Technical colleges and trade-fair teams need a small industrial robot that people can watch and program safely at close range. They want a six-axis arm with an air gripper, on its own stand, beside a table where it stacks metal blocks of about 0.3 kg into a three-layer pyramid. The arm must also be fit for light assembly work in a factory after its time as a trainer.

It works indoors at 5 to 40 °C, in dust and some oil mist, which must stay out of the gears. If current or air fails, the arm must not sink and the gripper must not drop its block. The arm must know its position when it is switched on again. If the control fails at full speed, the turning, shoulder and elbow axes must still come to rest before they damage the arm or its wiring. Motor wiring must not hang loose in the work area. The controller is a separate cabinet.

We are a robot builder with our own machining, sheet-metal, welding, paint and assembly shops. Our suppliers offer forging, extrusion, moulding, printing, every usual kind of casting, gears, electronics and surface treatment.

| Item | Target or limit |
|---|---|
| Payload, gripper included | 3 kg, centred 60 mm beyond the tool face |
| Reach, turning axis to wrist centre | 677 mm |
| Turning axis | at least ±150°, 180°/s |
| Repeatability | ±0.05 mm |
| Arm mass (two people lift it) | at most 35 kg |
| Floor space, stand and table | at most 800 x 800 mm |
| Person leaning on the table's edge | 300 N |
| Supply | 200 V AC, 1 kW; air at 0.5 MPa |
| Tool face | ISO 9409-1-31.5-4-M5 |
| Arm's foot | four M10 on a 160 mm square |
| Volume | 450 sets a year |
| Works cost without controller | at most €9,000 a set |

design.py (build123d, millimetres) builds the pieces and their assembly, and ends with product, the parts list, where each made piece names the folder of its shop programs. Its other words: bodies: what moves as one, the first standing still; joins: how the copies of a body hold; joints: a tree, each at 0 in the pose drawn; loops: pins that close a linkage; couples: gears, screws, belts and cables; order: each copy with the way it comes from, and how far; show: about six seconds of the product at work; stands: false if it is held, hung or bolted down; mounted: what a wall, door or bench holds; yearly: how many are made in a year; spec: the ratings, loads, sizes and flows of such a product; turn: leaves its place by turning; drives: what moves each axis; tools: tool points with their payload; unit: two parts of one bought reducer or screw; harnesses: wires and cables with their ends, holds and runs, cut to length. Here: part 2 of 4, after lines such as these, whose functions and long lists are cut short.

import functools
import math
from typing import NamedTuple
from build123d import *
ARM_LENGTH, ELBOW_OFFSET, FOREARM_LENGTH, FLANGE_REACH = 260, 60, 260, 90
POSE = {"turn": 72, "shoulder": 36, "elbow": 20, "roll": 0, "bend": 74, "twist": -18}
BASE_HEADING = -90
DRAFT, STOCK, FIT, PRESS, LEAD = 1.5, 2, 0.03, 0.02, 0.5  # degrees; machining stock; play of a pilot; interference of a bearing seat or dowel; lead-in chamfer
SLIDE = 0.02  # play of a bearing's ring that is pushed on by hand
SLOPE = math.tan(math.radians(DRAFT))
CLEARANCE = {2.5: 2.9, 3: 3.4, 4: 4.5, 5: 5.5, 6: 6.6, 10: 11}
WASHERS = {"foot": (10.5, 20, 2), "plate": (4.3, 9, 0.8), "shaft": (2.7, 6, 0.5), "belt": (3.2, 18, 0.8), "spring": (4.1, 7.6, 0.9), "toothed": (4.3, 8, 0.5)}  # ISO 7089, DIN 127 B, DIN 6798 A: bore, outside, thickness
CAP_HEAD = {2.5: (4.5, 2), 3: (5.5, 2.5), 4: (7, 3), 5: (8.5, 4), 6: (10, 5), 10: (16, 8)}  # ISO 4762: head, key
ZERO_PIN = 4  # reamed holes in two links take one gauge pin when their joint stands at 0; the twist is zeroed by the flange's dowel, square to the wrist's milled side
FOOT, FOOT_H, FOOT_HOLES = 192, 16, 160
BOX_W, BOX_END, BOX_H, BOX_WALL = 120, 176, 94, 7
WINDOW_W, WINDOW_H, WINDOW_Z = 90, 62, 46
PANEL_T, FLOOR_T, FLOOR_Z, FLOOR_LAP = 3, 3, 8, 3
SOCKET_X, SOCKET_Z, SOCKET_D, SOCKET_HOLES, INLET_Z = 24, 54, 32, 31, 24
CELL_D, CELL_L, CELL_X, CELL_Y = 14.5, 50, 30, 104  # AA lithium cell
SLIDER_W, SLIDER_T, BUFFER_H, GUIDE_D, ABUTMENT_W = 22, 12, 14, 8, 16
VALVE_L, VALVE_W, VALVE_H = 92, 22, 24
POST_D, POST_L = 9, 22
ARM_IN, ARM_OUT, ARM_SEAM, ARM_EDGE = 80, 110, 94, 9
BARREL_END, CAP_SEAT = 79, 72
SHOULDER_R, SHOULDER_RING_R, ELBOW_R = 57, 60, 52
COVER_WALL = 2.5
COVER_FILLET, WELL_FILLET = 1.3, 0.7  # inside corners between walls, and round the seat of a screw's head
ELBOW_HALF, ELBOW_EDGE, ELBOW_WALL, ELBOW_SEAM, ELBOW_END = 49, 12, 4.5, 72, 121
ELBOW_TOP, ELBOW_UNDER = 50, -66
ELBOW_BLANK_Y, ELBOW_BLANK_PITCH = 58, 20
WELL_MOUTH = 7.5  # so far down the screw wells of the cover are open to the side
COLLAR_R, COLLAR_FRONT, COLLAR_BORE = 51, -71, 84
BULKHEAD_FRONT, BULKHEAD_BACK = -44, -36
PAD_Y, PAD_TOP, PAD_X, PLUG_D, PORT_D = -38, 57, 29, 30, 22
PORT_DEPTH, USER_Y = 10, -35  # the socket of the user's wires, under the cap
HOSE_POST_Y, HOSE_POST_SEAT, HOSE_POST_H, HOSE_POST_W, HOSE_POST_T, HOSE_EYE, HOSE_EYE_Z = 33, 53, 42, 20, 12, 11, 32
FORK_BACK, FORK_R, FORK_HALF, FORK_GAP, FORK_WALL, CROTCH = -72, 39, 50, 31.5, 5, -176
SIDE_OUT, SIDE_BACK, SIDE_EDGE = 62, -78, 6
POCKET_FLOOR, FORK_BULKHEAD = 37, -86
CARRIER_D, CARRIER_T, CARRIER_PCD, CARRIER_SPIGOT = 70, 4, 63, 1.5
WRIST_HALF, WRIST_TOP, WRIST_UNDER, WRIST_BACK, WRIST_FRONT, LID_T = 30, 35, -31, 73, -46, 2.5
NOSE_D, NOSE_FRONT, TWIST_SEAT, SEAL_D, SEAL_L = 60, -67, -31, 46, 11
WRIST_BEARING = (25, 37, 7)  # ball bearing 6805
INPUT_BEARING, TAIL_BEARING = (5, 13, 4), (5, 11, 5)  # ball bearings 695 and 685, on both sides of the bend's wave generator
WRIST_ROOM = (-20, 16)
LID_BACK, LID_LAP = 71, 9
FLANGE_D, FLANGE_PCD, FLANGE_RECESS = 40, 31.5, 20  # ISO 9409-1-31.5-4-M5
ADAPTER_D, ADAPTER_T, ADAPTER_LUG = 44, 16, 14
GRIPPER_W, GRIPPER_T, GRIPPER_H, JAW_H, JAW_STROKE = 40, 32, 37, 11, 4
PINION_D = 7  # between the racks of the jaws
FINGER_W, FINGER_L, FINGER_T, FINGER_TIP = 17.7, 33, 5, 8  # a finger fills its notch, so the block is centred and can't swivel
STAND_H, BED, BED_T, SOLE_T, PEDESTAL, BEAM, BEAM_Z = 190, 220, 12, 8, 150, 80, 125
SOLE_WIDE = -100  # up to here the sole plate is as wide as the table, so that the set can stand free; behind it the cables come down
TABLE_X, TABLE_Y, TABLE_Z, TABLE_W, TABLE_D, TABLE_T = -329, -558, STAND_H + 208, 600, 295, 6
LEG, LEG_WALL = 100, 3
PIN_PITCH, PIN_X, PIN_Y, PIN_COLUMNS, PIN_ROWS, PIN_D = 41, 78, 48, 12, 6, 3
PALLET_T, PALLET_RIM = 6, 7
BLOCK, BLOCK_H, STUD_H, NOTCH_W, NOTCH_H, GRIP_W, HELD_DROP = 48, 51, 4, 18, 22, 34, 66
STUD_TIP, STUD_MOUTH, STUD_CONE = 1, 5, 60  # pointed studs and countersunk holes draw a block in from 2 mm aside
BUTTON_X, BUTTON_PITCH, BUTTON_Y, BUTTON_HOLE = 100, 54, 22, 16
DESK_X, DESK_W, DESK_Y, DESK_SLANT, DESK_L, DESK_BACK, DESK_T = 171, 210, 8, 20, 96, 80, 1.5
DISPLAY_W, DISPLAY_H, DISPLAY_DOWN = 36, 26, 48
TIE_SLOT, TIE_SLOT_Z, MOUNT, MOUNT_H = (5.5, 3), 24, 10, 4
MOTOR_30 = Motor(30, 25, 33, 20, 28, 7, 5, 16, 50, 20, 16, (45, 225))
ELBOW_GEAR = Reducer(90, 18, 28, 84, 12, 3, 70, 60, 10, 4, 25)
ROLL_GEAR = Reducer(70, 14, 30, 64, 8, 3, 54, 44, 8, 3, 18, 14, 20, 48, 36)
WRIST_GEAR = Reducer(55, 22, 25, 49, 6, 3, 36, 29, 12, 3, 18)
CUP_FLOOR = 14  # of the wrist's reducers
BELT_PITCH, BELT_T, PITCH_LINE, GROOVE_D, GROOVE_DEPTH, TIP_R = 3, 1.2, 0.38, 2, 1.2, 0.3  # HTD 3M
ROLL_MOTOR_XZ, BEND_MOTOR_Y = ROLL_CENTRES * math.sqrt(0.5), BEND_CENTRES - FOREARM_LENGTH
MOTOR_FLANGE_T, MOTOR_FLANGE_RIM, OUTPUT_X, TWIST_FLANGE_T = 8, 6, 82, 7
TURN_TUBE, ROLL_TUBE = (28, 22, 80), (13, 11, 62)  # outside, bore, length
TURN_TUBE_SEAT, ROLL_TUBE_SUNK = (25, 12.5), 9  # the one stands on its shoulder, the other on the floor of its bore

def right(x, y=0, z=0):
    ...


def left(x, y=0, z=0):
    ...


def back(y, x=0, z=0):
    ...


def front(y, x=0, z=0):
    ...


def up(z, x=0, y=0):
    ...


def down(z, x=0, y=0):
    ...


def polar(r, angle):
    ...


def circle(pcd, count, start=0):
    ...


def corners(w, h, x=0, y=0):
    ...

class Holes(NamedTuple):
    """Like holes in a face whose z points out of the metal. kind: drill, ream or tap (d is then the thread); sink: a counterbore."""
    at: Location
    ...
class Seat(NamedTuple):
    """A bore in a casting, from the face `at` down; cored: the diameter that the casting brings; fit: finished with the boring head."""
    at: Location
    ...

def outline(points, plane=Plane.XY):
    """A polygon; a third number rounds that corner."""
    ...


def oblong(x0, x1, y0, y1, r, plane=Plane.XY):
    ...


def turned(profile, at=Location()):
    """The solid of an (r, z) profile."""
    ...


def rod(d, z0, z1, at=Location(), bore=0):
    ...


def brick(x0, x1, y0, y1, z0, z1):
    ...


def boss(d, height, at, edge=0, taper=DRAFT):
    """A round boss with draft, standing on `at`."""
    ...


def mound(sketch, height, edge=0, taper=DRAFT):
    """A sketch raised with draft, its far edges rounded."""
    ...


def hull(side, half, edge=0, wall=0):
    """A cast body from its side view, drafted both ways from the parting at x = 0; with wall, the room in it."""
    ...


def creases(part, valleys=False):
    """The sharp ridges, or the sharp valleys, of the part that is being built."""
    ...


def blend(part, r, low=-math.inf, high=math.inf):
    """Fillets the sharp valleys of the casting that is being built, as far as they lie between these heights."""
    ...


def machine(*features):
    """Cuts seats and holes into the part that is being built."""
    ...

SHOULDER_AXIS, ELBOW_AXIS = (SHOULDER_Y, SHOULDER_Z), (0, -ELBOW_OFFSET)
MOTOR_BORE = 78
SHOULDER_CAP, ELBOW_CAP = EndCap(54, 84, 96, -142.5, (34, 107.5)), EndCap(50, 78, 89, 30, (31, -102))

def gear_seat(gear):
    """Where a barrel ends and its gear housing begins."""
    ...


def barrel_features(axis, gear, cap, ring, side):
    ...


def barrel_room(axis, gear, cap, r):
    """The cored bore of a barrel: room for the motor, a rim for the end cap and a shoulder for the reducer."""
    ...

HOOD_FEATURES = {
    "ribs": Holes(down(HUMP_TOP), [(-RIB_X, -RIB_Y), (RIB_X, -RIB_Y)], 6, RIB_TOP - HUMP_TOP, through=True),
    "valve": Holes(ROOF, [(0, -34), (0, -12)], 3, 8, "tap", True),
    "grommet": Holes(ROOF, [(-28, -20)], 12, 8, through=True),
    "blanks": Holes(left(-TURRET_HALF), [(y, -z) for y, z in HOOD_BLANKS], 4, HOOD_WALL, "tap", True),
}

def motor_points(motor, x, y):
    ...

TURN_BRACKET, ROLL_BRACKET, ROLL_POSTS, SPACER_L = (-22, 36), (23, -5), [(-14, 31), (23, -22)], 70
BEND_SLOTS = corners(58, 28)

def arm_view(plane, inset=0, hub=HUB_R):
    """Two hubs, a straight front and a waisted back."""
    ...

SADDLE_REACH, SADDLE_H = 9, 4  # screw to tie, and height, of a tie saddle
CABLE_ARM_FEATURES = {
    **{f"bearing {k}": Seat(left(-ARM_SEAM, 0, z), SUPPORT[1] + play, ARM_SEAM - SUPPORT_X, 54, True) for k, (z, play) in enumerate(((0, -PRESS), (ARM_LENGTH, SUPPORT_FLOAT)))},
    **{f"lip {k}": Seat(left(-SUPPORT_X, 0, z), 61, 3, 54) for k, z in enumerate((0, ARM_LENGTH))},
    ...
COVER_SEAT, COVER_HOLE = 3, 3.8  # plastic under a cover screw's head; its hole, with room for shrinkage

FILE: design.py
def screw_wells(places, height):
    """For a moulded cover: the wells that sink its screws, and the bosses round them."""
    r = 3.3
    well = turned([(0, -1), (COVER_HOLE / 2, -1), (COVER_HOLE / 2, COVER_SEAT), (r, COVER_SEAT), (r + height * SLOPE, height), (0, height)])
    round_it = turned([(0, 0), (r + 1.7, 0), (r + 1.7 + height * SLOPE, height), (0, height)])
    return [p * well for p in places], [p * round_it for p in places]


@functools.cache
def arm_cover_forms():
    """The outside of the cover, and the room in it."""
    seam, inset, height = Plane.YZ.offset(ARM_SEAM), (ARM_SEAM - ARM_IN + STOCK) * SLOPE, ARM_OUT - ARM_SEAM
    wells, bosses = screw_wells(CABLE_ARM_FEATURES["cover"].places(), height + 1)
    with BuildPart() as room:
        add(mound(arm_view(seam, inset + COVER_WALL), height - COVER_WALL, ARM_EDGE - COVER_WALL).mirror(Plane.YZ))
        add(bosses, mode=Mode.SUBTRACT)
    with BuildPart() as skin:
        add(mound(arm_view(seam, inset), height, ARM_EDGE).mirror(Plane.YZ))
        add(wells, mode=Mode.SUBTRACT)
    return skin.part, room.part


def shell(skin, room):
    with BuildPart() as part:
        add(skin)
        add(room, mode=Mode.SUBTRACT)
    return part.part


def make_arm_cover():
    return shell(*arm_cover_forms())


# ================================================================ elbow housing
ELBOW_SIDE = [(-34, -70), (20, -100), (58, ELBOW_UNDER, 14), (150, ELBOW_UNDER), (150, ELBOW_TOP), (-34, ELBOW_TOP, 22)]
REAR_POINTS = [(-39, -39), (40, 20), (-39, 55), (39, 55)]  # x, and z downward
ROLL_ZERO, BEND_ZERO = (-38, 0), (50, -18)
ELBOW_FEATURES = {
    **barrel_features(ELBOW_AXIS, ELBOW_GEAR, ELBOW_CAP, ELBOW_R, ELBOW_HALF),
    "collar": Seat(front(COLLAR_FRONT), COLLAR_BORE, BULKHEAD_FRONT - COLLAR_FRONT, 30),
    "pilot": Seat(front(BULKHEAD_FRONT), ROLL_GEAR.out_d, 2, 30, True),
    "eye": Seat(front(BULKHEAD_FRONT + 2), 36, 9, 30),
    "output": Holes(front(BULKHEAD_FRONT + 2), circle(ROLL_GEAR.out_pcd, ROLL_GEAR.out_count, 22.5), 3.4, 8, through=True),
    "posts": Holes(front(BULKHEAD_FRONT), ROLL_POSTS, 4.5, 10, through=True),
    "bulkhead": Seat(back(BULKHEAD_BACK + STOCK), 56, STOCK, 30),
    "cover": Holes(back(ELBOW_SEAM), REAR_POINTS, 3, 6.5, "tap"),
    "eyes": Holes(up(PAD_TOP), [(-PAD_X, PAD_Y), (PAD_X, PAD_Y)], 6, 10, "tap"),
    "post": Holes(up(HOSE_POST_SEAT), [(0, HOSE_POST_Y)], 6, 8, "tap", True),
    "port": Seat(up(PAD_TOP, 0, PAD_Y), PORT_D, PORT_DEPTH),
    "user": Holes(up(PAD_TOP - PORT_DEPTH), [(0, USER_Y)], 8, 6, "tap", True),
    "roll zero": Holes(front(BULKHEAD_FRONT), [ROLL_ZERO], ZERO_PIN, 10, "ream", True),
    "blanks": Holes(left(-ELBOW_HALF, ELBOW_BLANK_Y), [(0, side * ELBOW_BLANK_PITCH / 2) for side in (-1, 1)], 4, ELBOW_WALL, "tap", True),
}
POST_SEATS = [Seat(back(BULKHEAD_BACK + STOCK, *p), POST_D + 2, STOCK) for p in ROLL_POSTS]


@functools.cache
def elbow_skin():
    end, cap, nose = gear_seat(ELBOW_GEAR) + STOCK, CAP_SEAT + STOCK, COLLAR_FRONT - STOCK
    with BuildPart() as part:
        add(hull(ELBOW_SIDE, ELBOW_HALF, ELBOW_EDGE))
        split(bisect_by=Plane(front(ELBOW_SEAM + STOCK)))
        add(turned([(0, -cap), (ELBOW_R - cap * SLOPE, -cap), (ELBOW_R, 0), (ELBOW_R - end * SLOPE, end), (0, end)], right(0, *ELBOW_AXIS)))
        blend(part, 8)
        add(turned([(0, nose), (COLLAR_R - 1, nose), (COLLAR_R + 2, -56, 20), (COLLAR_R + 2, -20, 30), (COLLAR_R - 8, 12), (0, 12)], back(0) * Rot(0, 0, 90)))
        loft([oblong(-PAD_X - 6 - grow, PAD_X + 6 + grow, PAD_Y - 16 - grow, PAD_Y + 16 + grow, 15 + grow, Plane.XY.offset(z)) for z, grow in ((20, 10), (PAD_TOP + STOCK, 0))])
        blend(part, 5, 32.5)
        add(boss(32, HOSE_POST_SEAT + STOCK - ELBOW_TOP + 1, up(ELBOW_TOP - 1, 0, HOSE_POST_Y) * Rot(0, 0, 90), taper=35))
    return part.part


@functools.cache
def elbow_room():
    with BuildPart() as part:
        add(hull(ELBOW_SIDE, ELBOW_HALF, ELBOW_EDGE, ELBOW_WALL))
        add(rod(2 * ELBOW_R - 4, 33, 90, right(0, *ELBOW_AXIS)), mode=Mode.SUBTRACT)
        add(barrel_room(ELBOW_AXIS, ELBOW_GEAR, ELBOW_CAP, ELBOW_R - 7))
        add(rod(88, BULKHEAD_FRONT - 5, BULKHEAD_BACK + STOCK, back(0)), mode=Mode.SUBTRACT)
        add(rod(MOTOR_BORE + 3, -25, 25, right(0, *ELBOW_AXIS)))  # way for the boring head
        add(rod(82, BULKHEAD_BACK + STOCK, -27, back(0)))
        extrude(oblong(-7, 7, USER_Y - 5, -22, 4, Plane.XY.offset(31)), 11)  # under the user's socket
        add(rod(30, COLLAR_FRONT, -20, back(0)))
        add(rod(COLLAR_BORE - 2 * STOCK, -90, BULKHEAD_FRONT - STOCK, back(0)))
        add([turned([(0, -18), (6.5, -18, 5), (6.5, 10), (0, 10)], p) for p in ELBOW_FEATURES["cover"].places()], mode=Mode.SUBTRACT)
        split(bisect_by=Plane(front(ELBOW_SEAM + 8)))
    return part.part


def make_elbow_housing():
    with BuildPart() as part:
        add(elbow_skin())
        add(elbow_room(), mode=Mode.SUBTRACT)
        add(brick(-CAP_SEAT, BARREL_END, COLLAR_FRONT, ELBOW_SEAM, -150, PAD_TOP), mode=Mode.INTERSECT)
        add(rod(32, 0, 5, up(HOSE_POST_SEAT, 0, HOSE_POST_Y)), mode=Mode.SUBTRACT)
        machine(*ELBOW_FEATURES.values(), *POST_SEATS)
    return part.part


@functools.cache
def elbow_cover_forms():
    seam, floor, height = Plane(back(ELBOW_SEAM)), ELBOW_SEAM + COVER_SEAT, ELBOW_END - ELBOW_SEAM

    def rim(wall):
        return oblong(wall - ELBOW_HALF, ELBOW_HALF - wall, wall - ELBOW_TOP + 0.5, -ELBOW_UNDER - wall - 0.5, ELBOW_EDGE + 1 - wall, seam)

    def corner(x, z, r, start):
        """Round a screw, and across to the walls that it stands by."""
        sides = [side for u in (x, z) for side in (u - (16 if u < -30 else r), u + (16 if u > 30 else r))]
        return mound(oblong(*sides, r - 0.5, seam.offset(start)), height, taper=-DRAFT)

    shafts = [corner(x, z, 3.5, COVER_SEAT) for x, z in REAR_POINTS]
    with BuildPart() as mouths:  # the outer wall of each well ends in a land
        add(shafts)
        split(bisect_by=seam.offset(height - WELL_MOUTH))
    with BuildPart() as wells:
        add(shafts)
        add(mound(rim(COVER_WALL + 1.5), height + 1, taper=-0.6), mode=Mode.INTERSECT)
        fillet(creases(wells).filter_by_position(Axis.Y, floor + 1, ELBOW_END), COVER_FILLET)
        fillet(wells.edges().filter_by_position(Axis.Y, floor - 0.1, floor + 0.1), WELL_FILLET)
        add([mouths.part, *[rod(COVER_HOLE, -1, COVER_SEAT, p) for p in ELBOW_FEATURES["cover"].places()]])
    skin, hollow = (mound(rim(wall), height - wall, 9.5 - wall, 3) for wall in (0, COVER_WALL))
    with BuildPart() as room:
        add(hollow)
        add([corner(x, z, 5.3, 0) for x, z in REAR_POINTS], mode=Mode.SUBTRACT)
        fillet(creases(room).filter_by_position(Axis.Y, floor, ELBOW_END), COVER_FILLET)
    return shell(skin, wells.part), room.part


def make_elbow_cover():
    return shell(*elbow_cover_forms())


HOSE_POST_HOLES = [Holes(right(HOSE_POST_T / 2, 0, HOSE_EYE_Z), [(0, 0)], HOSE_EYE, HOSE_POST_T, through=True), Holes(down(0), [(0, 0)], 6, 12, "tap")]


def make_hose_post():
    with BuildPart() as part:
        with BuildSketch():
            Rectangle(HOSE_POST_T, HOSE_POST_W)
        extrude(amount=HOSE_POST_H)
        machine(*HOSE_POST_HOLES)
    return part.part


# ================================================================ forearm
BEND_Y = -FOREARM_LENGTH
SIDE_POINTS = [(-137, -28), (-137, 28), (-187, -28), (-187, 28)]
NOSE_POINT = (BEND_Y - CARRIER_PCD / 2, 0)
FORK_FEATURES = {
    "pilot": Seat(back(FORK_BACK), ROLL_GEAR.spigot, 3.5, fit=True),
    "tube": Seat(back(FORK_BACK - 3.5), ROLL_TUBE[0], ROLL_TUBE_SUNK, fit=True),
    "way": Holes(back(FORK_BACK - 3.5), [(0, 0)], ROLL_TUBE[1], 11, through=True),
    "roll zero": Holes(back(FORK_BACK), [ROLL_ZERO], ZERO_PIN, 6, "ream"),
    "bend zero": Holes(left(-POCKET_FLOOR - STOCK, BEND_Y), [BEND_ZERO], ZERO_PIN, 8, "ream", True),
    "gear": Holes(back(FORK_BACK), circle(ROLL_GEAR.pcd, ROLL_GEAR.count), 3, 7.5, "tap"),
    "plate": Holes(right(POCKET_FLOOR, BEND_MOTOR_Y), BEND_SLOTS, 4, 7.5, "tap"),
    "saddle": Holes(left(-POCKET_FLOOR - STOCK), [(-165, -SADDLE_REACH)], 3, 6.5, "tap"),
}


def cheek_features(face):
    return {
        "carrier": Seat(face * Pos(BEND_Y, 0), CARRIER_D + 0.5, CARRIER_T, 50),
        "bore": Seat(face * Pos(BEND_Y, 0, -CARRIER_T), WRIST_GEAR.d, 15, 50, True),
        "screws": Holes(face * Pos(BEND_Y, 0, -CARRIER_T), circle(CARRIER_PCD, 6, 30), 3, 7.5, "tap"),
        "cover": Holes(face, SIDE_POINTS, 3, 6.5, "tap"),
    }


CHEEKS = [cheek_features(right(FORK_HALF)), cheek_features(left(-FORK_HALF))]
PLATE_SEAT = (BEND_MOTOR_Y - 39, BEND_MOTOR_Y + 39, -22.5, 22.5, 6)


def fork_view(plane, rear, inset, corner):
    r = FORK_R - inset
    with BuildSketch(plane) as view:
        add(outline([(BEND_Y, -r), (rear - inset, -r, corner), (rear - inset, r, corner), (BEND_Y, r)]))
        with Locations((BEND_Y, 0)):
            Circle(r)
    return view.sketch


@functools.cache
def fork_skin():
    rear, flare = FORK_BACK + STOCK, FORK_GAP + 50 * SLOPE
    with BuildPart() as gap:
        extrude(outline([(-320, -50), (-134, -50), (CROTCH + 1, -16, 12), (CROTCH, 0), (CROTCH + 1, 16, 12), (-134, 50), (-320, 50)], Plane.YZ), 40, both=True)
        extrude(outline([(-flare, -50), (flare, -50), (FORK_GAP, 0), (flare, 50), (-flare, 50), (-FORK_GAP, 0)], Plane.XZ), 330, mode=Mode.INTERSECT)
    with BuildPart() as part:
        extrude(fork_view(Plane.YZ, rear, 0, 16), FORK_HALF + STOCK, both=True)
        add(turned([(0, rear), (COLLAR_R - 2, rear), (COLLAR_R - 2, -82, 20), (FORK_R - 1, -142), (0, -142)], back(0)))
        add(gap.part, mode=Mode.SUBTRACT)
    return part.part


@functools.cache
def fork_room():
    h = FORK_R - FORK_WALL
    with BuildPart() as part:
        for side, floor in ((right, POCKET_FLOOR + STOCK), (left, -POCKET_FLOOR - STOCK)):
            extrude(oblong(-220, FORK_BULKHEAD, -h, h, 8, Plane(side(floor))), 25)
        extrude(outline([(FORK_BULKHEAD, -h, 8), (FORK_BULKHEAD, h, 8), (-144, h, 8), (-159, 22, 4), (-159, -22, 4), (-144, -h, 8)], Plane(right(-60))), 86)
        extrude(oblong(-23, 23, -21.5, 21.5, 4, Plane(right(0, BEND_MOTOR_Y))), 50)
        for y, z in SIDE_POINTS:
            extrude(oblong(y - 5, y + 5, *sorted((z * 23 / 28, z * 1.5)), 4, Plane.YZ), 70, both=True, mode=Mode.SUBTRACT)
    return part.part


def fork_eyes():
    return rod(50, -64, 64, right(0, BEND_Y))


def make_forearm():
    with BuildPart() as part:
        add(fork_skin())
        add([fork_room(), fork_eyes()], mode=Mode.SUBTRACT)
        add(brick(-FORK_HALF, FORK_HALF, -320, FORK_BACK, -60, 60), mode=Mode.INTERSECT)
        extrude(oblong(*PLATE_SEAT, Plane(right(POCKET_FLOOR))), 15, mode=Mode.SUBTRACT)
        machine(*FORK_FEATURES.values(), *CHEEKS[0].values(), *CHEEKS[1].values())
    return part.part


@functools.cache
def side_cover_forms():
    height = SIDE_OUT - FORK_HALF
    wells, bosses = screw_wells([Pos(*p) for p in (*SIDE_POINTS, NOSE_POINT)], height + 1)
    skin, room = (mound(fork_view(Plane.XY, SIDE_BACK, wall, 9 - wall), height - wall, SIDE_EDGE - wall, 3) for wall in (0, COVER_WALL))
    return shell(skin, wells), shell(room, bosses)


def make_forearm_cover():
    return shell(*side_cover_forms())


CARRIER_PILOT, CARRIER_SEAT = WRIST_GEAR.cup_r + 0.2 - FIT / 2, (INPUT_BEARING[1] - PRESS / 2) / 2
CARRIER_PROFILE = [(CARRIER_SEAT + 0.3, -CARRIER_SPIGOT), (CARRIER_PILOT - 0.3, -CARRIER_SPIGOT), (CARRIER_PILOT, 0.3 - CARRIER_SPIGOT), (CARRIER_PILOT, 0), (CARRIER_D / 2, 0), (CARRIER_D / 2, CARRIER_T - LEAD),
                   (CARRIER_D / 2 - LEAD, CARRIER_T), (5.5, CARRIER_T), (5.5, INPUT_BEARING[2] - CARRIER_SPIGOT), (CARRIER_SEAT, INPUT_BEARING[2] - CARRIER_SPIGOT), (CARRIER_SEAT, 0.3 - CARRIER_SPIGOT)]
TRUNNION_HOLES = [Holes(up(CARRIER_T), circle(CARRIER_PCD, 6, 30), 3.4, CARRIER_T, through=True), Holes(up(CARRIER_T), [(-CARRIER_PCD / 2, 0)], 3, CARRIER_T, "tap", True)]
CARRIER_HOLES = [*TRUNNION_HOLES, Holes(up(CARRIER_T), circle(WRIST_GEAR.pcd, 6, 30), 3.4, CARRIER_T, through=True)]


def make_bend_carrier():  # holds the bend reducer in the cheek, bedded on liquid gasket, and the bearing that takes the belt's pull
    with BuildPart() as part:
        revolve(outline(CARRIER_PROFILE, Plane.XZ), Axis.Z)
        machine(*CARRIER_HOLES)
    return part.part


def trunnion_profile():
    pilot, pin, seat = WRIST_GEAR.d / 2 - FIT / 2, WRIST_BEARING[0] / 2 - SLIDE / 2, WRIST_HALF - FORK_HALF + CARRIER_T
    end = seat - WRIST_BEARING[2]
    return [(10.5, end), (pin - LEAD, end), (pin, end + LEAD), (pin, seat), (pin + 1.5, seat), (pin + 1.5, seat + 2), (pilot - LEAD, -5), (pilot, LEAD - 5), (pilot, 0),
            (CARRIER_D / 2, 0), (CARRIER_D / 2, CARRIER_T - LEAD), (CARRIER_D / 2 - LEAD, CARRIER_T), (24, CARRIER_T), (9.5, -11), (9.5, end + 1)]


def make_wrist_trunnion():  # the wires of the twist motor pass through it
    with BuildPart() as part:
        revolve(outline(trunnion_profile(), Plane.XZ), Axis.Z)
        machine(*TRUNNION_HOLES)
    return part.part


# ================================================================ wrist (origin at the wrist centre, flange toward -y)
BEND_FACE = FORK_HALF - CARRIER_T - WRIST_GEAR.height
TWIST_POINTS = circle(WRIST_GEAR.pcd, 4, 45)
LID_POINTS = [*corners(49, 76, 0, 21), (0, LID_BACK - LID_LAP / 2)]
WRIST_FEATURES = {
    "gear room": Seat(right(WRIST_HALF), WRIST_GEAR.d + 2, WRIST_HALF - BEND_FACE - 2),
    "pilot": Seat(right(BEND_FACE + 2), WRIST_GEAR.out_d, 2, fit=True),
    "output": Holes(right(BEND_FACE), circle(WRIST_GEAR.out_pcd, 6, 15), 3.4, BEND_FACE - WRIST_ROOM[1], through=True),
    "bearing": Seat(left(-WRIST_HALF), WRIST_BEARING[1] - PRESS, WRIST_BEARING[2] + 0.3, fit=True),
    "lip": Seat(left(WRIST_BEARING[2] + 0.3 - WRIST_HALF), 35, 3.5),
    "datum": Seat(left(WRIST_ROOM[1]), 18, WRIST_HALF - WRIST_ROOM[1] + 0.5, fit=True),  # bored with the bearing's seat; the reducer's pilot is set up from it
    "zero": Holes(left(-WRIST_HALF), [BEND_ZERO], ZERO_PIN, 5, "ream"),
    "nose": Seat(front(WRIST_FRONT), WRIST_GEAR.d, TWIST_SEAT - WRIST_FRONT, 30, True),
    "eye": Seat(front(TWIST_SEAT), 36, 14, 30),
    "gear": Holes(front(TWIST_SEAT), TWIST_POINTS, 3, 8, "tap"),
    "lid": Holes(up(WRIST_TOP), LID_POINTS, 3, 6.5, "tap"),
}


@functools.cache
def wrist_skin():
    nose, top = WRIST_FRONT - STOCK, WRIST_TOP + STOCK + 1
    with BuildPart() as part:
        add(hull([(-60, WRIST_UNDER - 1), (48, WRIST_UNDER - 1, 12), (WRIST_BACK, -10, 12), (WRIST_BACK, top, 6), (-60, top)], WRIST_HALF, 4))
        add(turned([(0, nose), (NOSE_D / 2 + 1, nose), (49, -24), (49, 80), (0, 80)], back(0) * Rot(0, 0, 90)), mode=Mode.INTERSECT)
    return part.part


@functools.cache
def wrist_room():
    with BuildPart() as part:
        extrude(outline([(-20, 50), (-20, WRIST_UNDER + 5, 3), (46, WRIST_UNDER + 5, 6), (WRIST_BACK - 6, -8, 6), (WRIST_BACK - 6, 12, 6), (LID_BACK - LID_LAP, 22, 6), (LID_BACK - LID_LAP, 50)], Plane.YZ.offset(WRIST_ROOM[0])), WRIST_ROOM[1] - WRIST_ROOM[0])
        add(turned([(0, -60), (25, -60), (25, TWIST_SEAT - STOCK), (15, TWIST_SEAT - STOCK), (15, -10), (0, -10)], back(0)))
    return part.part


def make_wrist_body():
    with BuildPart() as part:
        add(wrist_skin())
        add(wrist_room(), mode=Mode.SUBTRACT)
        add(brick(-40, 40, WRIST_FRONT, 80, -40, WRIST_TOP), mode=Mode.INTERSECT)
        machine(*WRIST_FEATURES.values())
    return part.part


def make_wrist_cover():  # bedded on liquid gasket
    with BuildPart() as part:
        with BuildSketch():
            add(outline([(-28, LID_BACK, 5), (-28, -26, 8), (-12, -38, 12), (12, -38, 12), (28, -26, 8), (28, LID_BACK, 5)]))
            with Locations(LID_POINTS):
                Circle(CLEARANCE[3] / 2, mode=Mode.SUBTRACT)
        extrude(amount=LID_T)
    return part.part


TWIST_FLANGE_PROFILE = [(MOTOR_30.pilot / 2 + 0.3, 0), (WRIST_GEAR.d / 2 - LEAD, 0), (WRIST_GEAR.d / 2 - FIT / 2, LEAD), (WRIST_GEAR.d / 2 - FIT / 2, TWIST_FLANGE_T), (MOTOR_30.pilot / 2, TWIST_FLANGE_T), (MOTOR_30.pilot / 2, 0.3)]
TWIST_FLANGE_HOLES = [Holes(up(TWIST_FLANGE_T), TWIST_POINTS, 3.4, TWIST_FLANGE_T, through=True), Holes(up(TWIST_FLANGE_T), motor_points(MOTOR_30, 0, 0), 3.4, TWIST_FLANGE_T, through=True, sink=(6, 3.5))]


def make_twist_motor_flange():  # reducer and motor are bedded on liquid gasket, which closes the grease room
    with BuildPart() as part:
        revolve(outline(TWIST_FLANGE_PROFILE, Plane.XZ), Axis.Z)
        machine(*TWIST_FLANGE_HOLES)
    return part.part


TWIST_GEAR_Y = TWIST_SEAT - TWIST_FLANGE_T
NOSE_T, NOSE_SKIRT = TWIST_GEAR_Y - WRIST_GEAR.ring_h - NOSE_FRONT, WRIST_GEAR.ring_h - TWIST_GEAR_Y + WRIST_FRONT - 0.5
NOSE_PROFILE = [(WRIST_GEAR.d / 2 + LEAD, -NOSE_SKIRT), (NOSE_D / 2, -NOSE_SKIRT), (NOSE_D / 2, NOSE_T - 2), (NOSE_D / 2 - 2, NOSE_T), (FLANGE_D / 2 + 0.5, NOSE_T), (FLANGE_D / 2 + 0.5, 0),
                (WRIST_GEAR.d / 2 + 0.05, 0), (WRIST_GEAR.d / 2 + 0.05, LEAD - NOSE_SKIRT)]
NOSE_HOLES = [Holes(up(NOSE_T), TWIST_POINTS, 3.4, NOSE_T, through=True, sink=(6, 3.2))]  # the heads lie under the face that the seal runs on


def make_wrist_nose():
    with BuildPart() as part:
        revolve(outline(NOSE_PROFILE, Plane.XZ), Axis.Z)
        machine(*NOSE_HOLES)
    return part.part


FLANGE_L = FLANGE_REACH + TWIST_GEAR_Y - WRIST_GEAR.height
FLANGE_PROFILE = [(WRIST_GEAR.out_d / 2, -FLANGE_L), (WRIST_GEAR.out_d / 2, -FLANGE_L - 1.7), (WRIST_GEAR.out_d / 2 + 0.3, -FLANGE_L - 2), (FLANGE_D / 2, -FLANGE_L - 2),
                  (FLANGE_D / 2, -LEAD), (FLANGE_D / 2 - LEAD, 0), (FLANGE_RECESS / 2 + 0.3, 0), (FLANGE_RECESS / 2, -0.3), (FLANGE_RECESS / 2, -FLANGE_L)]
FLANGE_HOLES = [Holes(up(0), [polar(WRIST_GEAR.out_pcd / 2, a) for a in (75, 105, 255, 285)], 3.4, FLANGE_L, through=True, sink=(6, 12)),
                Holes(up(0), circle(FLANGE_PCD, 4, 45), 5, 9, "tap"), Holes(up(0), [(FLANGE_PCD / 2, 0)], 5, 6, "ream")]  # ISO 9409-1-31.5-4-M5


def make_tool_flange():
    with BuildPart() as part:
        revolve(outline(FLANGE_PROFILE, Plane.XZ), Axis.Z)
        machine(*FLANGE_HOLES)
    return part.part


# ================================================================ gripper (z out of the flange face)
ADAPTER_END, GRIPPER_END = ADAPTER_T + ADAPTER_LUG, ADAPTER_T + GRIPPER_H
ADAPTER_PROFILE = [(0, -3), (FLANGE_RECESS / 2 - LEAD, -3), (FLANGE_RECESS / 2 - FIT / 2, LEAD - 3), (FLANGE_RECESS / 2 - FIT / 2, 0), (ADAPTER_D / 2 - LEAD, 0), (ADAPTER_D / 2, LEAD), (ADAPTER_D / 2, ADAPTER_END), (0, ADAPTER_END)]
GRIPPER_SCREWS = [(x, ADAPTER_T + 7) for x in (-5, 5)]
ADAPTER_HOLES = [Holes(up(ADAPTER_T), circle(FLANGE_PCD, 4, 45), 5.5, ADAPTER_T, through=True, sink=(9, 7)), Holes(down(0), [(FLANGE_PCD / 2, 0)], 5.1, 4.3),
                 Holes(front(-ADAPTER_D / 2), GRIPPER_SCREWS, 3, (ADAPTER_D - GRIPPER_T) / 2, "tap", True)]


def make_tool_adapter():
    with BuildPart() as part:
        revolve(outline(ADAPTER_PROFILE, Plane.XZ), Axis.Z)
        add(brick(-ADAPTER_D, ADAPTER_D, -GRIPPER_T / 2, ADAPTER_D, ADAPTER_T, ADAPTER_END), mode=Mode.SUBTRACT)  # leaves a lug behind the gripper
        machine(*ADAPTER_HOLES)
    return part.part


FINGER_POINTS = [(-3.3, 5), (3.3, 5)]
FINGER_HOLES = Holes(up(FINGER_T), FINGER_POINTS, 3.4, FINGER_T, through=True)


def make_finger():
    with BuildPart() as part:
        extrude(outline([(-FINGER_W / 2, 0, 1), (FINGER_W / 2, 0, 1), (FINGER_W / 2, FINGER_L, FINGER_TIP), (-FINGER_W / 2, FINGER_L, FINGER_TIP)]), FINGER_T)
        machine(FINGER_HOLES)
    return part.part


# ================================================================ table
LEG_X, LEG_Y, LEG_H = TABLE_X + TABLE_W / 2, TABLE_Y + TABLE_D / 2 + 5, TABLE_Z - TABLE_T - SOLE_T
PEDESTAL_H, BEAM_L = STAND_H - BED_T - SOLE_T, -PEDESTAL / 2 - LEG_Y - LEG / 2
BED_HOLES = [Holes(up(BED_T), corners(FOOT_HOLES, FOOT_HOLES), 10, BED_T, "tap", True), Holes(up(BED_T), [(-60, -86), (-60, 86)], 6 - PRESS, BED_T, "ream", True)]
SOLE_DRAINS = Holes(up(SOLE_T), [(0, 0), (LEG_X, LEG_Y)], CLEARANCE[6], SOLE_T, through=True)  # under the pedestal and the leg; the plate is also held by them on the mill
PIN_POINTS = [(PIN_X + i * PIN_PITCH, PIN_Y + j * PIN_PITCH) for i in range(PIN_COLUMNS) for j in range(PIN_ROWS)]
PALLET_POINTS = [(PIN_X + i * PIN_PITCH, PIN_Y + j * PIN_PITCH) for i in (0.5, 9.5) for j in (0.5, 4.5)]
PALLET_HOLES = [Holes(up(PALLET_T), PIN_POINTS, PIN_D - PRESS, PALLET_T, "ream", True), Holes(up(PALLET_T), PALLET_POINTS, 4.5, PALLET_T, through=True, sink=(8, 4))]
BUTTON_POINTS = [(BUTTON_X + k * BUTTON_PITCH, BUTTON_Y) for k in range(4)]
TABLE_HOLES = [Holes(up(TABLE_T), BUTTON_POINTS, BUTTON_HOLE + 0.2, TABLE_T, through=True), Holes(up(TABLE_T), PALLET_POINTS, 4, TABLE_T, "tap", True)]
BLOCK_HOLES = Holes(down(0), corners(PIN_PITCH, PIN_PITCH), PIN_D + 0.4, 7)


def make_sole_plate():
    with BuildPart() as part:
        with BuildSketch():
            half, x0, x1, y0 = BED / 2, TABLE_X, TABLE_X + TABLE_W, LEG_Y - 65
            add(outline([(x0, y0, 10), (x1, y0, 10), (x1, SOLE_WIDE, 10), (half, SOLE_WIDE, 10), (half, half, 10), (-half, half, 10), (-half, SOLE_WIDE, 10), (x0, SOLE_WIDE, 10)]))
            with Locations(corners(BED - 36, 420, 0, -120)):
                Circle(7, mode=Mode.SUBTRACT)  # floor anchors
        extrude(amount=SOLE_T)
        machine(SOLE_DRAINS)
    return part.part


def make_bed_plate():
    with BuildPart() as part:
        with BuildSketch():
            RectangleRounded(BED, BED, 10)
        extrude(amount=BED_T)
        machine(*BED_HOLES)
    return part.part


def tube_vent(size):
    return Holes(left(-size / 2, 0, 30), [(0, 0)], 5, LEG_WALL, through=True)


def square_tube(size, length):
    with BuildPart() as part:
        with BuildSketch():
            RectangleRounded(size, size, 2 * LEG_WALL)
            RectangleRounded(size - 2 * LEG_WALL, size - 2 * LEG_WALL, LEG_WALL, mode=Mode.SUBTRACT)
        extrude(amount=length)
        machine(tube_vent(size))
    return part.part


def make_table_leg():
    return square_tube(LEG, LEG_H)


def make_pedestal():
    return square_tube(PEDESTAL, PEDESTAL_H)


def make_stand_beam():
    return square_tube(BEAM, BEAM_L)


def make_table_top():
    with BuildPart() as part:
        extrude(oblong(0, TABLE_W, 0, TABLE_D, 10), TABLE_T)
        machine(*TABLE_HOLES)
    return part.part


def make_pin_plate():
    (x0, y0), (x1, y1) = PIN_POINTS[0], PIN_POINTS[-1]
    with BuildPart() as part:
        extrude(oblong(x0 - PALLET_RIM, x1 + PALLET_RIM, y0 - PALLET_RIM, y1 + PALLET_RIM, 3), PALLET_T)
        machine(*PALLET_HOLES)
    return part.part


def desk_wing():
    """A side of the display box: (depth behind the front, distance down the front)."""
    c, s, t = math.cos(math.radians(DESK_SLANT)), math.sin(math.radians(DESK_SLANT)), math.tan(math.radians(DESK_SLANT))
    bend, low = 2 * DESK_T, DESK_BACK + DESK_L * s
    return [(bend, 0), (2 * bend, -2 * bend * t), (DESK_BACK * c, -DESK_BACK * s), (low * c, DESK_L - low * s), (bend, DESK_L)]


def make_display_box():
    """z = 0 on the outside of the sloping front, y down its slope."""
    w, t = DESK_W / 2, DESK_T
    with BuildPart() as part:
        with BuildSketch(Plane.XZ):
            with Locations((0, 10)):
                RectangleRounded(DESK_W, 20, 2 * t)
                RectangleRounded(DESK_W - 2 * t, 20 - 2 * t, t, mode=Mode.SUBTRACT)
            Rectangle(2 * DESK_W, 4 * t, mode=Mode.INTERSECT)
        extrude(amount=-DESK_L)
        for x in (-w, w - t):
            extrude(outline([(y, z) for z, y in desk_wing()], Plane.YZ.offset(x)), t)
        with Locations((0, DISPLAY_DOWN, 0)):
            Box(DISPLAY_W + 0.4, DISPLAY_H + 0.4, 4 * t, mode=Mode.SUBTRACT)
    return part.part


def cone_height(d):
    return d / 2 / math.tan(math.radians(STUD_CONE / 2))


def make_block():
    with BuildPart() as part:
        with BuildSketch():
            RectangleRounded(BLOCK, BLOCK, 1)
        extrude(amount=BLOCK_H)
        stud = [(0, 0), (PIN_D / 2, 0), (PIN_D / 2, STUD_H - cone_height(PIN_D - STUD_TIP)), (STUD_TIP / 2, STUD_H), (0, STUD_H)]
        add([turned(stud, up(BLOCK_H, *p)) for p in BLOCK_HOLES.points])
        with BuildSketch(Plane.YZ.offset(GRIP_W / 2), Plane.YZ.offset(-GRIP_W / 2 - 10)):
            with Locations((0, BLOCK_H)):
                SlotOverall(2 * NOTCH_H, NOTCH_W, rotation=90)
        extrude(amount=10, mode=Mode.SUBTRACT)
        machine(BLOCK_HOLES)
        add([turned([(0, 0), (STUD_MOUTH / 2, 0), (0, -cone_height(STUD_MOUTH))], p) for p in BLOCK_HOLES.places()], mode=Mode.SUBTRACT)
    return part.part


# ================================================================ bought parts
@functools.cache
def make_screw(d, length):
    head, key = CAP_HEAD[d]
    with BuildPart() as part:
        revolve(outline([(0, -length), (0.38 * d, -length), (d / 2, 0.12 * d - length), (d / 2, 0), (head / 2, 0), (head / 2, 0.9 * d), (head / 2 - 0.1 * d, d), (0, d)], Plane.XZ), Axis.Z)
        with BuildSketch(Plane.XY.offset(d)):
            RegularPolygon(key / 2, 6, major_radius=False)
        extrude(amount=-0.55 * d, mode=Mode.SUBTRACT)
    return part.part


def make_set_screw(d, length):
    with BuildPart() as part:
        revolve(outline([(0, -length), (0.38 * d, -length), (d / 2, 0.12 * d - length), (d / 2, 0), (0, 0)], Plane.XZ), Axis.Z)
        with BuildSketch():
            RegularPolygon(d / 4, 6, major_radius=False)
        extrude(amount=-d / 2, mode=Mode.SUBTRACT)
    return part.part


@functools.cache
def make_dowel(d, length):
    return turned([(0, 0), (0.4 * d, 0), (d / 2, d / 10), (d / 2, length - d / 10), (0.4 * d, length), (0, length)])


def make_diamond_pin(d, length, head):
    """A locating pin whose head is ground to a sliding fit and relieved to two lands, which face along x."""
    with BuildPart() as part:
        add(make_dowel(d, length))
        add(rod(2 * d, length - head, length, bore=d - SLIDE), mode=Mode.SUBTRACT)
        for side in (-1, 1):
            extrude(outline([(-d / 2, side * 0.5), (0, side * 0.35 * d), (d / 2, side * 0.5), (d / 2, side * d), (-d / 2, side * d)], Plane.XY.offset(length)), -head, mode=Mode.SUBTRACT)
    return part.part


def make_guide_screw():
    """ISO 7379; z = 0 on the end of its shoulder."""
    top = SLIDER_T + 0.2
    with BuildPart() as part:
        add(turned([(0, -11), (2.3, -11), (3, -10.3), (3, 0), (GUIDE_D / 2, 0), (GUIDE_D / 2, top), (6.5, top), (6.5, top + 5.5, 0.6), (0, top + 5.5)]))
        with BuildSketch(Plane.XY.offset(top + 5.5)):
            RegularPolygon(2, 6, major_radius=False)
        extrude(amount=-3.3, mode=Mode.SUBTRACT)
    return part.part


def make_button_screw(d, length):
    """ISO 7380."""
    with BuildPart() as part:
        add(turned([(0, -length), (0.38 * d, -length), (d / 2, 0.12 * d - length), (d / 2, 0), (0.95 * d, 0), (0.95 * d, 0.08 * d), (0.86 * d, 0.22 * d), (0.4 * d, 0.55 * d), (0, 0.55 * d)]))
        with BuildSketch(Plane.XY.offset(0.55 * d)):
            RegularPolygon((d + 1) / 4, 6, major_radius=False)
        extrude(amount=-0.35 * d, mode=Mode.SUBTRACT)
    return part.part

def make_grease_nipple():
    """DIN 71412 A."""
    with BuildPart() as part:
        add(turned([(0.8, -5.5), (3, -5.5), (3, 3), (2.2, 5), (2.2, 6), (3.25, 7.5), (3.25, 8.5), (2, 10.5), (0.8, 10.5)]))
        add(make_thin_nut(4, 7, 3))
    return part.part


def make_spacer():
    with BuildPart() as part:
        with BuildSketch():
            RegularPolygon(3.5, 6, major_radius=False)
        extrude(amount=SPACER_L)
        machine(*SPACER_HOLES)
    return part.part


SPACER_HOLES = [Holes(end, [(0, 0)], 4, 10) for end in (down(0), up(SPACER_L))]


def make_washer(kind):
    bore, d, t = WASHERS[kind]
    return rod(d, 0, t, bore=bore)


def make_inner_ring(bore, d, width):
    return rod(bore + 0.32 * (d - bore), 0, width, bore=bore)


def make_outer_ring(bore, d, width):
    shield, land = bore / 2 + 0.16 * (d - bore) + 0.03, d / 2 - 0.16 * (d - bore)
    return turned([(shield, 0.3), (land, 0.3), (land, 0), (d / 2, 0), (d / 2, width), (land, width), (land, width - 0.3), (shield, width - 0.3)])


FLAT = 0.5  # depth of the flat on a shaft
POWER_SOCKET_Y, ENCODER_SOCKET_Y = -5.5, 6


def make_stator(m):
    """Case, windings and front bearing; z = 0 on the flange's face."""
    points = motor_points(m, 0, 0)
    with BuildPart() as part:
        with BuildSketch():
            Rectangle(m.frame, m.frame)
            Circle(m.corner / 2, mode=Mode.INTERSECT)
        extrude(amount=-m.stator)
        add(rod(m.pilot - FIT, 0, 2.5))
        if m is MOTOR_30:
            machine(Holes(up(0), points, 3, 6))
        else:
            with BuildSketch(Plane.XY.offset(-m.flange)):
                with PolarLocations(m.pcd / 2 + 6, 4, 45):
                    SlotOverall(20, 12)
            extrude(amount=-m.stator, mode=Mode.SUBTRACT)
            if len(points) == 2:  # a two-lug flange
                with BuildSketch():
                    with PolarLocations(m.pcd / 2 + 6, 2, m.angles[0] + 90):
                        Rectangle(16, 20)
                extrude(amount=-m.stator, mode=Mode.SUBTRACT)
            machine(Holes(up(0), points, 4.5, m.flange, through=True))
        add([rod(m.shaft + 0.06, -m.stator, 3), rod(0.55 * m.frame + 1, 4 - m.stator, -8)], mode=Mode.SUBTRACT)
    return part.part


def end_screw(m):
    return 4 if m.shaft > 10 else 3 if m.shaft > 6 else 2.5


def make_rotor(m, direct=False):
    """direct: it carries a wave generator, behind a lip seal."""
    with BuildPart() as part:
        add([rod(m.shaft - 0.02, -m.stator - m.brake - 8, m.shaft_l), rod(0.55 * m.frame, 4.1 - m.stator, -8.1)])
        add(brick(m.shaft / 2 - FLAT, m.shaft, -m.shaft, m.shaft, min(11, m.shaft_l - 8) if direct else 5, m.shaft_l), mode=Mode.SUBTRACT)
        if direct:
            machine(Holes(up(m.shaft_l), [(0, 0)], end_screw(m), 8))
    return part.part


def make_brake(m):
    return rod(m.frame - 3, -m.stator - m.brake, -m.stator, bore=m.shaft + 0.06)


def socket_z(m):
    return -m.stator - m.brake - m.encoder / 2


def make_encoder(m):
    """The encoder's cap, with the sockets for power and brake, and for the encoder, on its +x side."""
    top, z, x = -m.stator - m.brake, socket_z(m), m.frame / 2
    with BuildPart() as part:
        add(turned([(0, top), (0.4 * m.frame, top), (0.4 * m.frame, top - m.encoder, 2), (0, top - m.encoder)]))
        add(brick(0, x, -12, 12, z - 6, z + 6))
        add(rod(m.shaft + 0.06, top - 9, top), mode=Mode.SUBTRACT)
        add([brick(x - 6.2, x, POWER_SOCKET_Y - 5.1, POWER_SOCKET_Y + 5.1, z - 3.6, z + 3.6), brick(x - 3.2, x, ENCODER_SOCKET_Y - 5.2, ENCODER_SOCKET_Y + 5.2, z - 2.3, z + 2.3)], mode=Mode.SUBTRACT)
    return part.part


def race(r, z):
    """The vee in which the crossed rollers run."""
    return [(r, z - 2), (r + 2, z), (r, z + 2)]


def make_flexspline(g):
    """The hat of a strain wave gear: brim, diaphragm and thin toothed cup; z = 0 on its mounting face."""
    inner = [(g.cup_r - 1, 2), (g.shaft / 2 + 0.03, 2), (g.shaft / 2 + 0.03, -3), (g.spigot / 2 - FIT / 2, -3), (g.spigot / 2 - FIT / 2, 0)] if g.hollow else [(g.cup_r - 1, 0)]
    with BuildPart() as part:
        revolve(outline([(g.d / 2 - LEAD, 0), (g.d / 2 - FIT / 2, LEAD), (g.d / 2 - FIT / 2, 2), (g.cup_r, 2), (g.cup_r, g.height - 3), (g.cup_r - 1, g.height - 3), *inner], Plane.XZ), Axis.Z)
        machine(Holes(up(2), circle(g.pcd, g.count), CLEARANCE[g.screw], 2, through=True))
    return part.part


def make_roller_ring(g):
    r = g.out_d / 2 + 0.03
    with BuildPart() as part:
        revolve(outline([(g.d / 2 - FIT / 2, 2), (r, 2), *race(r, g.ring_h / 2 + 1), (r, g.ring_h), (g.d / 2 - FIT / 2, g.ring_h)], Plane.XZ), Axis.Z)
        machine(Holes(up(g.ring_h), circle(g.pcd, g.count), CLEARANCE[g.screw], g.ring_h, through=True))
    return part.part


def make_circular_spline(g):
    r, c = g.out_d / 2 - FIT / 2, g.cup_r + 0.2
    groove = [(c + 2.1, g.height), (c + 2.1, g.height - 0.75), (c + 0.7, g.height - 0.75), (c + 0.7, g.height)]  # for the O-ring that shuts the grease in
    lid = [(g.shaft / 2 + 0.03, g.height), (g.shaft / 2 + 0.03, g.height - 2.5), (c, g.height - 2.5)] if g.hollow else [*groove, (c, g.height)]
    with BuildPart() as part:
        revolve(outline([(c, 3), (r, 3), *race(r, g.ring_h / 2 + 1), (r, g.height), *lid], Plane.XZ), Axis.Z)
        machine(Holes(up(g.height), circle(g.out_pcd, g.out_count), g.out_screw, 11))
    return part.part


def make_o_ring(g):
    with BuildPart() as part:
        Torus(g.cup_r + 1.5, 0.5)
    return part.part


def shaft_socket(m, z0, z1):
    """A bore with the flat of the motor's shaft."""
    return shell(rod(m.shaft, z0, z1), brick(m.shaft / 2 - FLAT + 0.01, m.shaft, -m.shaft, m.shaft, z0, z1))


def make_wave_generator(g, m=None):
    with BuildPart() as part:
        add(rod(2 * g.cup_r - 2.1, g.height - 12, g.height - 3))
        if g.hollow:
            add(rod(g.shaft - 0.02, -2, g.shaft_end))
            add([rod(g.hollow, -2, g.shaft_end), brick(g.shaft / 2 - FLAT, g.shaft, -9, 9, g.height + 2, g.shaft_end)], mode=Mode.SUBTRACT)
        else:
            end = m.shaft_l - MOTOR_FLANGE_T
            add(rod(m.shaft + 12, 4, g.height - 4))
            add(shaft_socket(m, 4, end), mode=Mode.SUBTRACT)
            machine(Holes(up(g.height - 3), [(0, 0)], CLEARANCE[end_screw(m)], g.height - 3 - end, through=True, sink=(10, g.height - 6 - end)))
    return part.part


def make_wrist_spline(tapped_face):
    """Circular spline and outer ring of a cup-type unit."""
    g = WRIST_GEAR
    r, c, o = g.d / 2 - FIT / 2, g.cup_r + 0.2, g.out_d / 2 + 0.03
    with BuildPart() as part:
        revolve(outline([(r, 0), (r, g.ring_h), (o, g.ring_h), *race(o, 18)[::-1], (o, CUP_FLOOR), (c, CUP_FLOOR), (c, 0)], Plane.XZ), Axis.Z)
        machine(Holes(down(0), circle(g.pcd, 6, 30), 3, 8) if tapped_face else Holes(up(g.ring_h), TWIST_POINTS, 3.4, g.ring_h, through=True))
    return part.part


def make_wrist_flexspline():
    g, r, bore = WRIST_GEAR, WRIST_GEAR.out_d / 2 - FIT / 2, TAIL_BEARING[1] / 2
    with BuildPart() as part:
        revolve(outline([(g.cup_r - 1, 2.5), (r, 2.5), *race(r, 18), (r, g.height), (bore, g.height), (bore, CUP_FLOOR), (g.cup_r - 1, CUP_FLOOR)], Plane.XZ), Axis.Z)
        machine(Holes(up(g.height), circle(g.out_pcd, g.out_count, 15), 3, 7))
    return part.part


TWIST_SHAFT_END = MOTOR_30.shaft_l - TWIST_FLANGE_T


def make_wrist_generator(through):
    """through: its hub is clamped between the bearings of a shaft; otherwise it is screwed down on the end of a motor's shaft."""
    with BuildPart() as part:
        add(rod(2 * WRIST_GEAR.cup_r - 2.1, 2.1, 9))
        if through:
            add([rod(6.8, CARRIER_SPIGOT, CUP_FLOOR), rod(10, 9, CUP_FLOOR - 1)])
            add(shaft_socket(MOTOR_30, 0, CUP_FLOOR), mode=Mode.SUBTRACT)
        else:
            add(rod(10, 9, TWIST_SHAFT_END + 3, bore=CLEARANCE[2.5]))
            add(shaft_socket(MOTOR_30, 0, TWIST_SHAFT_END), mode=Mode.SUBTRACT)
    return part.part


def make_gear_cap():
    r = TAIL_BEARING[1] / 2 + 0.25
    return turned([(0, 0), (r, 0), (r, -3.5), (r - 0.5, -4), (r - 1.2, -4), (r - 1.2, -1.2), (0, -1.2)])


def make_flange_seal():
    """Its bore is moulded 1 under the flange, and stretches on to it; only its lip touches the nose."""
    r = FLANGE_D / 2
    return turned([(r - 0.5, 1.5), (r + 0.7, -0.2), (r + 1.3, -0.2), (r + 1.3, 1), (SEAL_D / 2, 1), (SEAL_D / 2, SEAL_L, 1), (r - 0.5, SEAL_L)])


def make_belt(a, b, distance, width):  # its teeth aren't drawn
    """Round pulley a at the origin and pulley b along x."""
    def loop(grow):
        angle = math.degrees(math.acos((a.r - b.r) / distance))
        (x0, y0), (x1, y1) = polar(a.r + grow, angle), polar(b.r + grow, angle)
        with BuildSketch() as sketch:
            with BuildLine():
                ThreePointArc((x0, y0), (-a.r - grow, 0), (x0, -y0))
                Line((x0, -y0), (distance + x1, -y1))
                ThreePointArc((distance + x1, -y1), (distance + b.r + grow, 0), (distance + x1, y1))
                Line((distance + x1, y1), (x0, y0))
            make_face()
        return sketch.sketch

    with BuildPart() as part:
        extrude(loop(BELT_T), width / 2, both=True)
        extrude(loop(0), width / 2, both=True, mode=Mode.SUBTRACT)
    return part.part


def make_tie_saddle():
    with BuildPart() as part:
        extrude(oblong(-4, SADDLE_REACH + 4, -4, 4, 2), 2)
        add(brick(SADDLE_REACH - 2, SADDLE_REACH + 2, -4, 4, 0, SADDLE_H))
        add(brick(SADDLE_REACH - 5.5, SADDLE_REACH + 5, -2.5, 2.5, 0.8, 3), mode=Mode.SUBTRACT)
        Hole(CLEARANCE[3] / 2)
    return part.part


def make_tie_mount():
    with BuildPart() as part:
        extrude(oblong(-MOUNT / 2, MOUNT / 2, -MOUNT / 2, MOUNT / 2, 1.5), 0.8)
        add(brick(-2, 2, -4, 4, 0, MOUNT_H))
        add(brick(-3, 3, -2.5, 2.5, 0.8, 3), mode=Mode.SUBTRACT)
    return part.part


def barbed(d, grip):
    """The shank of a rubber part, with a ring that its hole squeezes."""
    return [(d / 2, 0), (d / 2, 2.5 - grip), (d / 2 + 0.4, 2.5 - grip), (d / 2 - 0.2, -grip)]


def make_grommet(d, bore, grip):
    return turned([(bore / 2, 2), (d / 2 + 2, 2), (d / 2 + 2, 0), *barbed(d, grip), (bore / 2, -grip)])


def make_port_cap():
    return turned([(0, -4), *barbed(PORT_D, 4)[::-1], (PLUG_D / 2, 0), (PLUG_D / 2, 1.5, 1), (0, 1.5)])


def make_user_socket():
    """M8, four contacts; z = 0 under its hexagon."""
    with BuildPart() as part:
        add([rod(8, -5, 5.5), make_thin_nut(7, 10, 2.5)])
        machine(Holes(up(5.5), circle(3.4, 4, 45), 1, 5))
    return part.part


def make_socket(shell_d):
    with BuildPart() as part:
        extrude(oblong(-20, 20, -20, 20, 4), 3)
        add([rod(SOCKET_D, -10, 0), rod(shell_d, 0, 18)])
        machine(Holes(up(3), corners(SOCKET_HOLES, SOCKET_HOLES), 3.4, 3, through=True))
    return part.part


PLUG_L = 74


def make_plug(shell_d):
    with BuildPart() as part:
        revolve(outline([(shell_d / 2, 8), (shell_d / 2 + 5, 8), (shell_d / 2 + 5, 26), (17, 27), (17, 36), (18.5, 36), (18.5, 46), (12, 54), (12, 62), (14, 62), (14, PLUG_L), (0, PLUG_L), (0, 18), (shell_d / 2, 18)], Plane.XZ), Axis.Z)
        add(brick(-19, 19, -5, 5, 63, PLUG_L - 1))
    return part.part


FITTING_L, CHECK_L, ELBOW_FITTING_H = 12, 20, 8


def make_fitting(length=FITTING_L):
    return turned([(1, -4), (2.5, -4), (2.5, 0), (4, 0), (4, length - 2), (3, length - 2), (3, length - 1), (4, length - 1), (4, length), (1, length)])


def make_elbow_fitting():
    """It swivels on its thread; the hose leaves along x."""
    outlet = right(0, 0, ELBOW_FITTING_H)
    with BuildPart() as part:
        add([rod(5, -4, 0), turned([(0, 0), (4.2, 0), (4.2, ELBOW_FITTING_H + 5, 1), (0, ELBOW_FITTING_H + 5)]), rod(7.5, 0, FITTING_L - 2, outlet)])
        add([rod(2, -4, ELBOW_FITTING_H + 2), rod(1.8, 0, FITTING_L, outlet)], mode=Mode.SUBTRACT)
    return part.part


def make_air_inlet():
    return turned([(1.25, -14), (4, -14), (4, -10), (5, -10), (5, 0), (7, 0), (7, 4), (5, 4), (5, 14), (1.25, 14)])


def make_thin_nut(d, flats, height):
    with BuildPart() as part:
        with BuildSketch():
            RegularPolygon(flats / 2, 6, major_radius=False)
            Circle(d / 2, mode=Mode.SUBTRACT)
        extrude(amount=height)
    return part.part


CELL_Z = 18  # over the bottom plate


def make_cell_holder():
    with BuildPart() as part:
        add([brick(-19, 9, 10, 40, 0, 3), brick(-9, 9, 10, 40, 0, CELL_Z + 4)])
        add(rod(CELL_D, 0, CELL_L, back(0, 0, CELL_Z)), mode=Mode.SUBTRACT)
        machine(Holes(up(3), [(-15, 15), (-15, 35)], 3.4, 3, through=True))
    return part.part


VALVE_PORTS = [back(VALVE_L / 2, x, 15) for x in (-5, 5)] + [left(-VALVE_W / 2, 22, 15)]
EXHAUSTS = [right(VALVE_W / 2, y, 15) for y in (15, 29)]
COIL_SOCKET = left(-VALVE_W / 2, 6, 19)


def make_valve():
    w, l = VALVE_W / 2, VALVE_L / 2
    with BuildPart() as part:
        extrude(oblong(-w, w, -l, l, 2), 14)
        extrude(oblong(-w, w, -4, l, 2), VALVE_H)
        add(COIL_SOCKET * brick(-2.4, 2.4, -1.85, 1.85, -3.2, 0), mode=Mode.SUBTRACT)
        machine(Holes(up(14), HOOD_FEATURES["valve"].points, 3.4, 14, through=True), *[Holes(p, [(0, 0)], 5, 5) for p in VALVE_PORTS + EXHAUSTS])
    return part.part


def make_silencer():
    with BuildPart() as part:
        add([turned([(1.2, -4), (2.5, -4), (2.5, 2), (3.5, 2), (2.5, 11, 1), (0, 11), (0, 9), (1.2, 9)]), make_thin_nut(4, 8, 3)])
    return part.part


GRIPPER_SIDE = left(-GRIPPER_W / 2, 0, ADAPTER_T + 15)  # with the ports, whose elbows are turned toward the saddle that takes the hoses' pull
GRIPPER_PORTS = [GRIPPER_SIDE * Pos(-11, side * 10) * Rot(0, 0, -side * 33) for side in (1, -1)]
GRIPPER_SIDE_HOLE = Holes(GRIPPER_SIDE * Pos(12, -SADDLE_REACH), [(0, 0)], 3, 6)


def make_gripper_body():  # its piston and air ways aren't drawn
    with BuildPart() as part:
        extrude(oblong(-GRIPPER_W / 2, GRIPPER_W / 2, -GRIPPER_T / 2, GRIPPER_T / 2, 2, Plane.XY.offset(ADAPTER_T)), GRIPPER_H)
        add([brick(-30, 30, -9.05, 9.05, GRIPPER_END - 8.05, GRIPPER_END - 2.95), brick(-30, 30, -7.05, 7.05, GRIPPER_END - 4, GRIPPER_END), rod(4.04, GRIPPER_END - 18, GRIPPER_END - 8),
             rod(6.1, GRIPPER_END - 18, GRIPPER_END - 15.9)], mode=Mode.SUBTRACT)
        machine(Holes(back(GRIPPER_T / 2), [(x, -z) for x, z in GRIPPER_SCREWS], 3.4, GRIPPER_T, through=True, sink=(6, 2)), *[Holes(p, [(0, 0)], 5, 5) for p in GRIPPER_PORTS], GRIPPER_SIDE_HOLE)
    return part.part


FINGER_FACE = right(GRIP_W / 2, 0, GRIPPER_END + 1)


def make_jaw():
    x = GRIP_W / 2
    with BuildPart() as part:
        add([brick(x - 8, x, -7, 7, GRIPPER_END - 4, GRIPPER_END + JAW_H), brick(x - 9, x, -9, 9, GRIPPER_END - 8, GRIPPER_END - 3), brick(-6, x, PINION_D / 2, 9, GRIPPER_END - 8, GRIPPER_END - 3)])
        machine(Holes(FINGER_FACE, FINGER_POINTS, 3, 6.5))
    return part.part


def make_jaw_pinion():
    return turned([(0, -17.9), (3, -17.9), (3, -16), (2, -16), (2, -8), (PINION_D / 2 - 0.05, -8), (PINION_D / 2 - 0.05, -3), (0, -3)])


LENS_STEM = [(0, 1), (6, 1), (6, 3), (5, 3), (5, 7)]


def make_button():
    return turned([(0, -28), (BUTTON_HOLE / 2, -28), (BUTTON_HOLE / 2, 0), (12.5, 0), (12.5, 7, 1), *LENS_STEM[::-1]])


def make_button_cap():
    return turned([*LENS_STEM, (11, 7), (11, 12, 2), (0, 12)])


def make_display():
    w, h = DISPLAY_W / 2, DISPLAY_H / 2
    with BuildPart() as part:
        extrude(oblong(-w - 2, w + 2, -h - 2, h + 2, 1), -1.5)
        add(brick(-w, w, -h, h, 0, 14))
        extrude(outline([(-w - 0.7, DESK_T), (w + 0.7, DESK_T), (w, 8), (-w, 8)], Plane.XZ), 4, both=True)
    return part.part


# ================================================================ where things stand
BED_AT = Pos(0, 0, STAND_H - BED_T)
BASE = Pos(0, 0, STAND_H) * Rot(0, 0, BASE_HEADING)
TURRET = BASE * Rot(0, 0, POSE["turn"])
ARM = TURRET * Pos(0, *SHOULDER_AXIS) * Rot(POSE["shoulder"], 0, 0)
ELBOW = ARM * Pos(0, 0, ARM_LENGTH) * Rot(-POSE["elbow"], 0, 0) * Pos(0, 0, ELBOW_OFFSET)
FORE = ELBOW * Rot(0, -POSE["roll"], 0)
WRIST = FORE * Pos(0, BEND_Y, 0) * Rot(POSE["bend"], 0, 0)
TOOL = WRIST * front(-FLANGE_REACH) * Rot(0, 0, POSE["twist"])
TABLE = Pos(TABLE_X, TABLE_Y, TABLE_Z)
DESK = TABLE * Pos(DESK_X, DESK_Y, -TABLE_T) * Rot(-90 - DESK_SLANT, 0, 0)
PANEL, FLOOR = BASE * back(BOX_END, 0, WINDOW_Z), BASE * up(FLOOR_Z - FLOOR_T)
